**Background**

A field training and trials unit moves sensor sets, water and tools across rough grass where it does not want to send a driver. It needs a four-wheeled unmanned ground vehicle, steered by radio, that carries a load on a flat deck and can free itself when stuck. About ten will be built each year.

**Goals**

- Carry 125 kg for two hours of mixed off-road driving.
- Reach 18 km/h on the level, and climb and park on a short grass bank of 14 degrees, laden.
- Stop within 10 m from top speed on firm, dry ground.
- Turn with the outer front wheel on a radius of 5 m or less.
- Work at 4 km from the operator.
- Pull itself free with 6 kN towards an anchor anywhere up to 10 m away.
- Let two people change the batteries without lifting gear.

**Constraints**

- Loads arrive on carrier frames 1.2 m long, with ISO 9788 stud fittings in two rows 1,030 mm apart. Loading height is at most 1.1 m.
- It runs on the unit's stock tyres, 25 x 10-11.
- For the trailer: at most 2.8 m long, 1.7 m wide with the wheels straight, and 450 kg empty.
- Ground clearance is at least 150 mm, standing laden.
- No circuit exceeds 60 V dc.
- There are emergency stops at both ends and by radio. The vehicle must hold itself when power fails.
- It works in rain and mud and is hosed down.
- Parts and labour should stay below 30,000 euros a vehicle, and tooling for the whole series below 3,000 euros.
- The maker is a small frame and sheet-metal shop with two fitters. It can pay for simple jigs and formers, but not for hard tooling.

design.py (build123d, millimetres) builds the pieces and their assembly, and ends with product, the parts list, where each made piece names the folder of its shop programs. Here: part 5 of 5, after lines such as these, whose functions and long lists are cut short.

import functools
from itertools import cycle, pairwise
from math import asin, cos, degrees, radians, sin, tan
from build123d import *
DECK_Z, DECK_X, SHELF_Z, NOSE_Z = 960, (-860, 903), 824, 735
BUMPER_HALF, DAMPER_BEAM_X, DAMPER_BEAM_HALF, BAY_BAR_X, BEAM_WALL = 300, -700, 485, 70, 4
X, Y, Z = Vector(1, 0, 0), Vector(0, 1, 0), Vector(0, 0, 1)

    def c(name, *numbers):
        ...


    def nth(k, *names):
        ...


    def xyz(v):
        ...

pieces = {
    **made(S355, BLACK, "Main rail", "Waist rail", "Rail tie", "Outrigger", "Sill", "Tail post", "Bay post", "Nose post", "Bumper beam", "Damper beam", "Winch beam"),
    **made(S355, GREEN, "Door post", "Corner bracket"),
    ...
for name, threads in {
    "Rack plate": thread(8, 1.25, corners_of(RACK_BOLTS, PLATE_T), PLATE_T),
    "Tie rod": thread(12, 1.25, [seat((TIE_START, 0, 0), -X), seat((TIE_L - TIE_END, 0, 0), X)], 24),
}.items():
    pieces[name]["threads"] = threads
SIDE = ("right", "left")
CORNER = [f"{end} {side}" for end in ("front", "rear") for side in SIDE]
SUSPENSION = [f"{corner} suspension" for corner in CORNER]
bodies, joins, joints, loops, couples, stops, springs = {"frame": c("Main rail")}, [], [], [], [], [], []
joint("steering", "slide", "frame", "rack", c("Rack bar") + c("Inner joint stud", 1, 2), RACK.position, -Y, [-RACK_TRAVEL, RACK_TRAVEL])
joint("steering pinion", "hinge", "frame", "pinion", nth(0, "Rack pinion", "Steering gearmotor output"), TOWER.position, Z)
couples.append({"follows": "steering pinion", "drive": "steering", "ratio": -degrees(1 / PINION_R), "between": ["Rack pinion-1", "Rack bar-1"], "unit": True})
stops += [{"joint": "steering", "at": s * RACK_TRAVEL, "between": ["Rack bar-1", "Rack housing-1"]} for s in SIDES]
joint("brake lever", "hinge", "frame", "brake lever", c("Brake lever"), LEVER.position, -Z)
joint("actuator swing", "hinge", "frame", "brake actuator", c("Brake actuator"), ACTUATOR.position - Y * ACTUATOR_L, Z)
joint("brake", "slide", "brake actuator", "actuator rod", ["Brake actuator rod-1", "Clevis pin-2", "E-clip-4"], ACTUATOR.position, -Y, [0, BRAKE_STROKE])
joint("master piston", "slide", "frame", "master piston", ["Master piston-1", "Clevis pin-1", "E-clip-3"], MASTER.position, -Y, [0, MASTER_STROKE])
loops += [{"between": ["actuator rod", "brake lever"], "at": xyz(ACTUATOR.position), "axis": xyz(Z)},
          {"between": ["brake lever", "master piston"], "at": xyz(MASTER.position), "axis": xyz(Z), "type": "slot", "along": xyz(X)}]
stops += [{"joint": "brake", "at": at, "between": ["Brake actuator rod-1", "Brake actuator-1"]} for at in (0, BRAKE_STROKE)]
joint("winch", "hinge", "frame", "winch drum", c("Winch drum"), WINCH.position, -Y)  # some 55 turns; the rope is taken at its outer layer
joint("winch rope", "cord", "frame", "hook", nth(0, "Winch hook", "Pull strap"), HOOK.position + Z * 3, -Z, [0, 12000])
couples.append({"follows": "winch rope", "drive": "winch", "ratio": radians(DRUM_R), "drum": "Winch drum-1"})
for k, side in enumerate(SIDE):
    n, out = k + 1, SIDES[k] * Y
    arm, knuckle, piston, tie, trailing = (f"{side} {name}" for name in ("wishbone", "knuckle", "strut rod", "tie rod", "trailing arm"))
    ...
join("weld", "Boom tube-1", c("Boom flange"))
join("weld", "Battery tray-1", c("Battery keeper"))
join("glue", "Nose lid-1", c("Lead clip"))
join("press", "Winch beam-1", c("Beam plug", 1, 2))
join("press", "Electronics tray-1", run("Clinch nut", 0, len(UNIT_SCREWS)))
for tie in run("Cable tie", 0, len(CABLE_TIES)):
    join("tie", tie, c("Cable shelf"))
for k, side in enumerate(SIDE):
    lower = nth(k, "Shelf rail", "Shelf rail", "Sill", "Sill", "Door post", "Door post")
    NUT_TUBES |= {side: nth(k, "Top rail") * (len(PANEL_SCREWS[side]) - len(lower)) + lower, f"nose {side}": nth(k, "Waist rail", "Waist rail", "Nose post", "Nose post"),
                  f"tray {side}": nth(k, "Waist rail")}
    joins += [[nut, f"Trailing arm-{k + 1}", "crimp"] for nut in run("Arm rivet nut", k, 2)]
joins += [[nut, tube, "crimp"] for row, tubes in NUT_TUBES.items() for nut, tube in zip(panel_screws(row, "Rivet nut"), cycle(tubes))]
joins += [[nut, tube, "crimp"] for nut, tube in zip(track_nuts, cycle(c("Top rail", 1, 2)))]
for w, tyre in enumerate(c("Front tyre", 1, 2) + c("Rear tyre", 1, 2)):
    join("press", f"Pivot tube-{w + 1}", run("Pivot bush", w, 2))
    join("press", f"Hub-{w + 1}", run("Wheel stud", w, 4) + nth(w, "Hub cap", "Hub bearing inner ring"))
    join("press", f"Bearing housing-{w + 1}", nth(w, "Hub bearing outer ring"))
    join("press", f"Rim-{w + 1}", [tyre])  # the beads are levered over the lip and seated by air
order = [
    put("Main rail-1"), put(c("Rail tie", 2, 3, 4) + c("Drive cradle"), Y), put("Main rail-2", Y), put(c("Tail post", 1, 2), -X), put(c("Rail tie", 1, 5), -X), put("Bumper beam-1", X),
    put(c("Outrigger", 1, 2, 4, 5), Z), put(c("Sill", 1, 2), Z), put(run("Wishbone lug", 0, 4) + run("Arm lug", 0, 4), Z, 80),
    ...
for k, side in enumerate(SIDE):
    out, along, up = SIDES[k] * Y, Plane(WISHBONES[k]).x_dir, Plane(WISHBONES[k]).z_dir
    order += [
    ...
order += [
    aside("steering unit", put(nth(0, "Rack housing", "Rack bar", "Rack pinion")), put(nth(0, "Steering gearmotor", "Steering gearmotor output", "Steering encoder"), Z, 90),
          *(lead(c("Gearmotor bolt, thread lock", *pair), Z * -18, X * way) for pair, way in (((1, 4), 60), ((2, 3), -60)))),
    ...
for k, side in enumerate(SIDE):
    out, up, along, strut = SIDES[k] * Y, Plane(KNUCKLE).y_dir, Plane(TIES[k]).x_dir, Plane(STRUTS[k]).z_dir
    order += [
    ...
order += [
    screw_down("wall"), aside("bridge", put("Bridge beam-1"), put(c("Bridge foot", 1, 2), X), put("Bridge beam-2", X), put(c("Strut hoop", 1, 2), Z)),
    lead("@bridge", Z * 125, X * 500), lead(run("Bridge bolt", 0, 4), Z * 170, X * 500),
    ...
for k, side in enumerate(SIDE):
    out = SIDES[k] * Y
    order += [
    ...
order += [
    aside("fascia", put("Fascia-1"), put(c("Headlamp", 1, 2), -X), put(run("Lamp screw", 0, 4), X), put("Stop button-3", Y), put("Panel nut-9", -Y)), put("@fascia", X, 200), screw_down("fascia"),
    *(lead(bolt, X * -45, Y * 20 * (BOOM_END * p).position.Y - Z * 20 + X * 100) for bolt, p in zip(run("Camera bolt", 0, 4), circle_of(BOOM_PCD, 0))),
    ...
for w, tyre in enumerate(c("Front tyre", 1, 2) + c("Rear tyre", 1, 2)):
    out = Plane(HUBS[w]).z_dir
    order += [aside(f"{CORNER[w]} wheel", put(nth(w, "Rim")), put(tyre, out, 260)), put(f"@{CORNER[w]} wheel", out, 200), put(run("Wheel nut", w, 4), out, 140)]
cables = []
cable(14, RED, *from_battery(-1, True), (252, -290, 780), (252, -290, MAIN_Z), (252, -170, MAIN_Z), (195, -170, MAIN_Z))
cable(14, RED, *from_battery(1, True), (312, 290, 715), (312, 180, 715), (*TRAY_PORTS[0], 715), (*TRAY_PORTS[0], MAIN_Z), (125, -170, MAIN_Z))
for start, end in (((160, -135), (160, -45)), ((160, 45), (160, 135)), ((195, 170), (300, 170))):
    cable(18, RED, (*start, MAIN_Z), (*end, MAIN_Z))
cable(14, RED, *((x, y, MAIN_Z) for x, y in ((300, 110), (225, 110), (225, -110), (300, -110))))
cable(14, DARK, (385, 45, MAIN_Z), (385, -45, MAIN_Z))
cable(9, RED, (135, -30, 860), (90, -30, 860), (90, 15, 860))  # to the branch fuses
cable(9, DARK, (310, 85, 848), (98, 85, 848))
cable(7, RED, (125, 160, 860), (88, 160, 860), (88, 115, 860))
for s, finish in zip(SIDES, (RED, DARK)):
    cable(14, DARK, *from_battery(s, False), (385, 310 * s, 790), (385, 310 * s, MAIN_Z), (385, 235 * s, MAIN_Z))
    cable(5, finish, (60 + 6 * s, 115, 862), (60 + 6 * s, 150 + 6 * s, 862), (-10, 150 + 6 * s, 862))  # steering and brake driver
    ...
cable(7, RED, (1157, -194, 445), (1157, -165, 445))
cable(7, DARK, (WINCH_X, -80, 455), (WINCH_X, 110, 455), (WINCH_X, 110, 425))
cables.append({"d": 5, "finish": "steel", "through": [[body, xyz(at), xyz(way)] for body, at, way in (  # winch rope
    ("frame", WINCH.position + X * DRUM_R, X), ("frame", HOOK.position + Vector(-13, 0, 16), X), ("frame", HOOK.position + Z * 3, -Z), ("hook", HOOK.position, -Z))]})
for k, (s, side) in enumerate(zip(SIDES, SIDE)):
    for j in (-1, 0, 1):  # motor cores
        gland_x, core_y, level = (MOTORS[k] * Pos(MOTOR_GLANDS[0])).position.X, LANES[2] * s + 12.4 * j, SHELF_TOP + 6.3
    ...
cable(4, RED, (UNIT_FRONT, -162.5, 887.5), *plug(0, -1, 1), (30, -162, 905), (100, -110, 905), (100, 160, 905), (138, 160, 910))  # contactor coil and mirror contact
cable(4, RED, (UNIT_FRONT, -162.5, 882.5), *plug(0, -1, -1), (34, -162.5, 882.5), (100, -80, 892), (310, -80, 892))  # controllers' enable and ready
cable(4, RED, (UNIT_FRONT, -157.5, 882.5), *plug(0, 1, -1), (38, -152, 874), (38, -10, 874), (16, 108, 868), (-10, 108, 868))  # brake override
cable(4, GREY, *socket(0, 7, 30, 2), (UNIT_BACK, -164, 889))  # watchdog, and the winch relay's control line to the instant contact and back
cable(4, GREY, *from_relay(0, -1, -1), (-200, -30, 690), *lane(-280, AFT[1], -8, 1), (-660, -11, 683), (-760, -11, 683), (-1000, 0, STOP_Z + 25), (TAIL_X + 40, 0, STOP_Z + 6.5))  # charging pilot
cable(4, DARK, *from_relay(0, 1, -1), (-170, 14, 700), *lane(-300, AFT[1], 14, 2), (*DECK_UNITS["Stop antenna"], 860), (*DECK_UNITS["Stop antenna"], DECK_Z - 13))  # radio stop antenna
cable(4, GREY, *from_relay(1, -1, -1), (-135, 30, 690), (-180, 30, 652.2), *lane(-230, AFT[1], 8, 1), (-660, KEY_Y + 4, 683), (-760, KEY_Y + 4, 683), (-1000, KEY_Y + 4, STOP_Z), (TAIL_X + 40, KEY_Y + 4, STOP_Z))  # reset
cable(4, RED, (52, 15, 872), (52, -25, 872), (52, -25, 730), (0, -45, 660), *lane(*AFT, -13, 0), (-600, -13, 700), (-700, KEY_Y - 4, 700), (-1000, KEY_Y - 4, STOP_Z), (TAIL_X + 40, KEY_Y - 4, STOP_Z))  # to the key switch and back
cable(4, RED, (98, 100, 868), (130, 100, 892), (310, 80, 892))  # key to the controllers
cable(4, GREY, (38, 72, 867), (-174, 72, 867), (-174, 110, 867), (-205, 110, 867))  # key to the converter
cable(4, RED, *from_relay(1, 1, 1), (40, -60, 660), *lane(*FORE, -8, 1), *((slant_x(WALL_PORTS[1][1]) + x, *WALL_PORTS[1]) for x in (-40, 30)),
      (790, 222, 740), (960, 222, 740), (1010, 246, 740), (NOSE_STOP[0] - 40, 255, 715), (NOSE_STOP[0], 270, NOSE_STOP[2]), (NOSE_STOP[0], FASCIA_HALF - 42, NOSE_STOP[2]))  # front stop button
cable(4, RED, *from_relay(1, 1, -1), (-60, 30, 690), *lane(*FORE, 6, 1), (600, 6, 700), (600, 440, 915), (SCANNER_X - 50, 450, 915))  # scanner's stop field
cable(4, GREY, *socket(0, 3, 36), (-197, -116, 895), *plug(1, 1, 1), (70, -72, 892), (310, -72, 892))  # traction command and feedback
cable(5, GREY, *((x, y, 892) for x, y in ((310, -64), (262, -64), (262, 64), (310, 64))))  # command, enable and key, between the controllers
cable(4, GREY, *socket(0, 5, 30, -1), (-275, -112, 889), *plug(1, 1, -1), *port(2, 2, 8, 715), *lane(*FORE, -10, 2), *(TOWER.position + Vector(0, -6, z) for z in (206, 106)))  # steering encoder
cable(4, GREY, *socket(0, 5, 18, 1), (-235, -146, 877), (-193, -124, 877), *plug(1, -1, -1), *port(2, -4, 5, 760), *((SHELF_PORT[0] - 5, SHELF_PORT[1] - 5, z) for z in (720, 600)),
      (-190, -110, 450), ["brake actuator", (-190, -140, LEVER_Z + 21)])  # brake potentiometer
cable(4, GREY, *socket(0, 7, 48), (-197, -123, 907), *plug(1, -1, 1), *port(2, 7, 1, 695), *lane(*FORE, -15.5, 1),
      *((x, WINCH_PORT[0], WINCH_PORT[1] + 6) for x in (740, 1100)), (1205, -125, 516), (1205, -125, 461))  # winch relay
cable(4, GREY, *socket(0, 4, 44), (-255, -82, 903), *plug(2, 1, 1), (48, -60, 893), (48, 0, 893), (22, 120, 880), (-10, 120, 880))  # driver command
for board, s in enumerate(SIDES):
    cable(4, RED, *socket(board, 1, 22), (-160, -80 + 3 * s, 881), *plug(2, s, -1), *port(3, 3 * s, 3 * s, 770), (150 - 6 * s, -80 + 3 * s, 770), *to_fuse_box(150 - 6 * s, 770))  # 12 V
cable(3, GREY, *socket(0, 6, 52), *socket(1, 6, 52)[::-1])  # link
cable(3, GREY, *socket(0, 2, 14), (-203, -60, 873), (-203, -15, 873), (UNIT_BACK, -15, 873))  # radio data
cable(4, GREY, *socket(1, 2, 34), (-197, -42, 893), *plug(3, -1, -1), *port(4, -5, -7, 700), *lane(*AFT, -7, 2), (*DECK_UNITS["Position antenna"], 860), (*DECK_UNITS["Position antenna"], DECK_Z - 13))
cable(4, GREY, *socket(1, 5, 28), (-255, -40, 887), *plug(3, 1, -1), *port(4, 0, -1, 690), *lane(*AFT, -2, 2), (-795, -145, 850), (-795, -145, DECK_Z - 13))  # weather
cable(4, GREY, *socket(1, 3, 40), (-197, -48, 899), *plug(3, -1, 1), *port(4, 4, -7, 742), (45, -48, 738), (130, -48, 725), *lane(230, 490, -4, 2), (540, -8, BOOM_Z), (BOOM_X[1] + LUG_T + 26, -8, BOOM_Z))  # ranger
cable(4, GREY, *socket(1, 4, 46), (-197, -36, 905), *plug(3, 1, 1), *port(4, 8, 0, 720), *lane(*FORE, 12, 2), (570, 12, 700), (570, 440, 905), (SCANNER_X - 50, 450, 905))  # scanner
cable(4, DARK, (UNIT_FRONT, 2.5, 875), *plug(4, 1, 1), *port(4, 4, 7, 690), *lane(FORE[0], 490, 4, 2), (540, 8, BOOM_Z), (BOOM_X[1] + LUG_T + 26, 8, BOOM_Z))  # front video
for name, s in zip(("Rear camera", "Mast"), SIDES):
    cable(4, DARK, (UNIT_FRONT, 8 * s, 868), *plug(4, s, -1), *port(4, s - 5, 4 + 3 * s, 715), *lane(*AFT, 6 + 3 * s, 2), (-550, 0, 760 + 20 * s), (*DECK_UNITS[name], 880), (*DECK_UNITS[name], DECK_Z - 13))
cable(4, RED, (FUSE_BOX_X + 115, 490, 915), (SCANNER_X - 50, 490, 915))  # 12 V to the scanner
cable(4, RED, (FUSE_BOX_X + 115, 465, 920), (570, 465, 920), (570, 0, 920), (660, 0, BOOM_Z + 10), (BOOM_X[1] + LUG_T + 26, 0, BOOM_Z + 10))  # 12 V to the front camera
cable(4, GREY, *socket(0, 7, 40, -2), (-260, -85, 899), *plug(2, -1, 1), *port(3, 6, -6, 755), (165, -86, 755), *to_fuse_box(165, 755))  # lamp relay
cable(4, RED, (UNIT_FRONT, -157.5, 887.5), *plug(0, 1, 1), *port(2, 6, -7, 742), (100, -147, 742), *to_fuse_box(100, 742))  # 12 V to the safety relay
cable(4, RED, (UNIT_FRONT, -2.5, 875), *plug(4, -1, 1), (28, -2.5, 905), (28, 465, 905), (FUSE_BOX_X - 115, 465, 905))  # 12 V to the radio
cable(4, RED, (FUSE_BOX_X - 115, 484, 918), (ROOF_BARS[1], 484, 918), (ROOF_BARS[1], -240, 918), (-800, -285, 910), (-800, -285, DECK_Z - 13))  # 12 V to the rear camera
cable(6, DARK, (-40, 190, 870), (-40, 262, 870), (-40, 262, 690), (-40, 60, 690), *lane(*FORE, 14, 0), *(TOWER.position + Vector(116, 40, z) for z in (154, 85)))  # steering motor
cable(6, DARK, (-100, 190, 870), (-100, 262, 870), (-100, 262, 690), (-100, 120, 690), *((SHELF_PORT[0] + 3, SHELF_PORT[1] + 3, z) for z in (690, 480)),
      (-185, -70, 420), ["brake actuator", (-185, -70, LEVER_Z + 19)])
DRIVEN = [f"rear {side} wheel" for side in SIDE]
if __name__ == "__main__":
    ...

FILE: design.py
    product = {
        "name": "Four-wheeled unmanned ground vehicle",
        "yearly": 10,
        "pieces": pieces, "bodies": bodies, "joins": joins, "joints": joints, "loops": loops, "couples": couples, "stops": stops, "springs": springs, "cables": cables, "order": order,
        "rolls": {"along": xyz(X), "wheels": [[f"{corner} wheel", tyre] for corner, tyre in zip(CORNER, c("Front tyre", 1, 2) + c("Rear tyre", 1, 2))], "driven_by": "rear right wheel"},  # both rear wheels drive
        "drives": [
            *({"joint": f"rear {side} wheel", "by": nth(k, "Traction motor stator", "Traction motor rotor"), "rated": 184, "peak": 370, "speed": 187 * 6, "brake": True} for k, side in enumerate(SIDE)),
            {"joint": "steering", "by": nth(0, "Steering gearmotor", "Steering gearmotor output"), "rated": 3200, "peak": 4000, "speed": 53},
            {"joint": "brake", "by": nth(0, "Brake actuator", "Brake actuator rod"), "rated": 750, "peak": 1000, "speed": 80},
            {"joint": "winch", "by": nth(0, "Winch body", "Winch drum"), "rated": 280, "peak": 330, "speed": 110, "brake": True}],
        "tools": [{"on": "Bay bar-1", "at": [BAY_BAR_X, 0, DECK_Z], "payload_kg": 125}],
        "carries": [{"on": c("Lashing strip", 1, 2), "newtons": 1230}],
        "spec": {"grams": 450000,
                 "volts": 48, "watts": 4000, "run_hours": 2, "use": "vehicle, outdoor"},  # the mean draw off road; 8 kW of traction is installed
        "show": [
            {"move": {**dict.fromkeys(DRIVEN, 180), **dict.fromkeys(SUSPENSION, 0)}, "seconds": 1.6},
            {"move": {"steering": 50, **dict(zip(SUSPENSION, (0, 2.5)))}, "seconds": 1},
            {"move": {"steering": -50, **dict(zip(SUSPENSION, (2.5, 0)))}, "seconds": 2},
            {"move": {"steering": 0, **dict.fromkeys(DRIVEN, 270), **dict(zip(SUSPENSION, (14, 0, 0, 10)))}, "seconds": 1},
            {"move": {**dict.fromkeys(DRIVEN, 330), **dict(zip(SUSPENSION, (0, 14, 10, 0)))}, "seconds": 0.8},
            {"move": {**dict.fromkeys(DRIVEN, 360), "brake": 55, **dict.fromkeys(SUSPENSION, 0)}, "seconds": 0.7},
            {"move": {"winch": 50, "right rear latch": 90, "right front latch": 90}, "seconds": 0.6},
            {"move": {"right door": 180}, "seconds": 1.2}],
    }
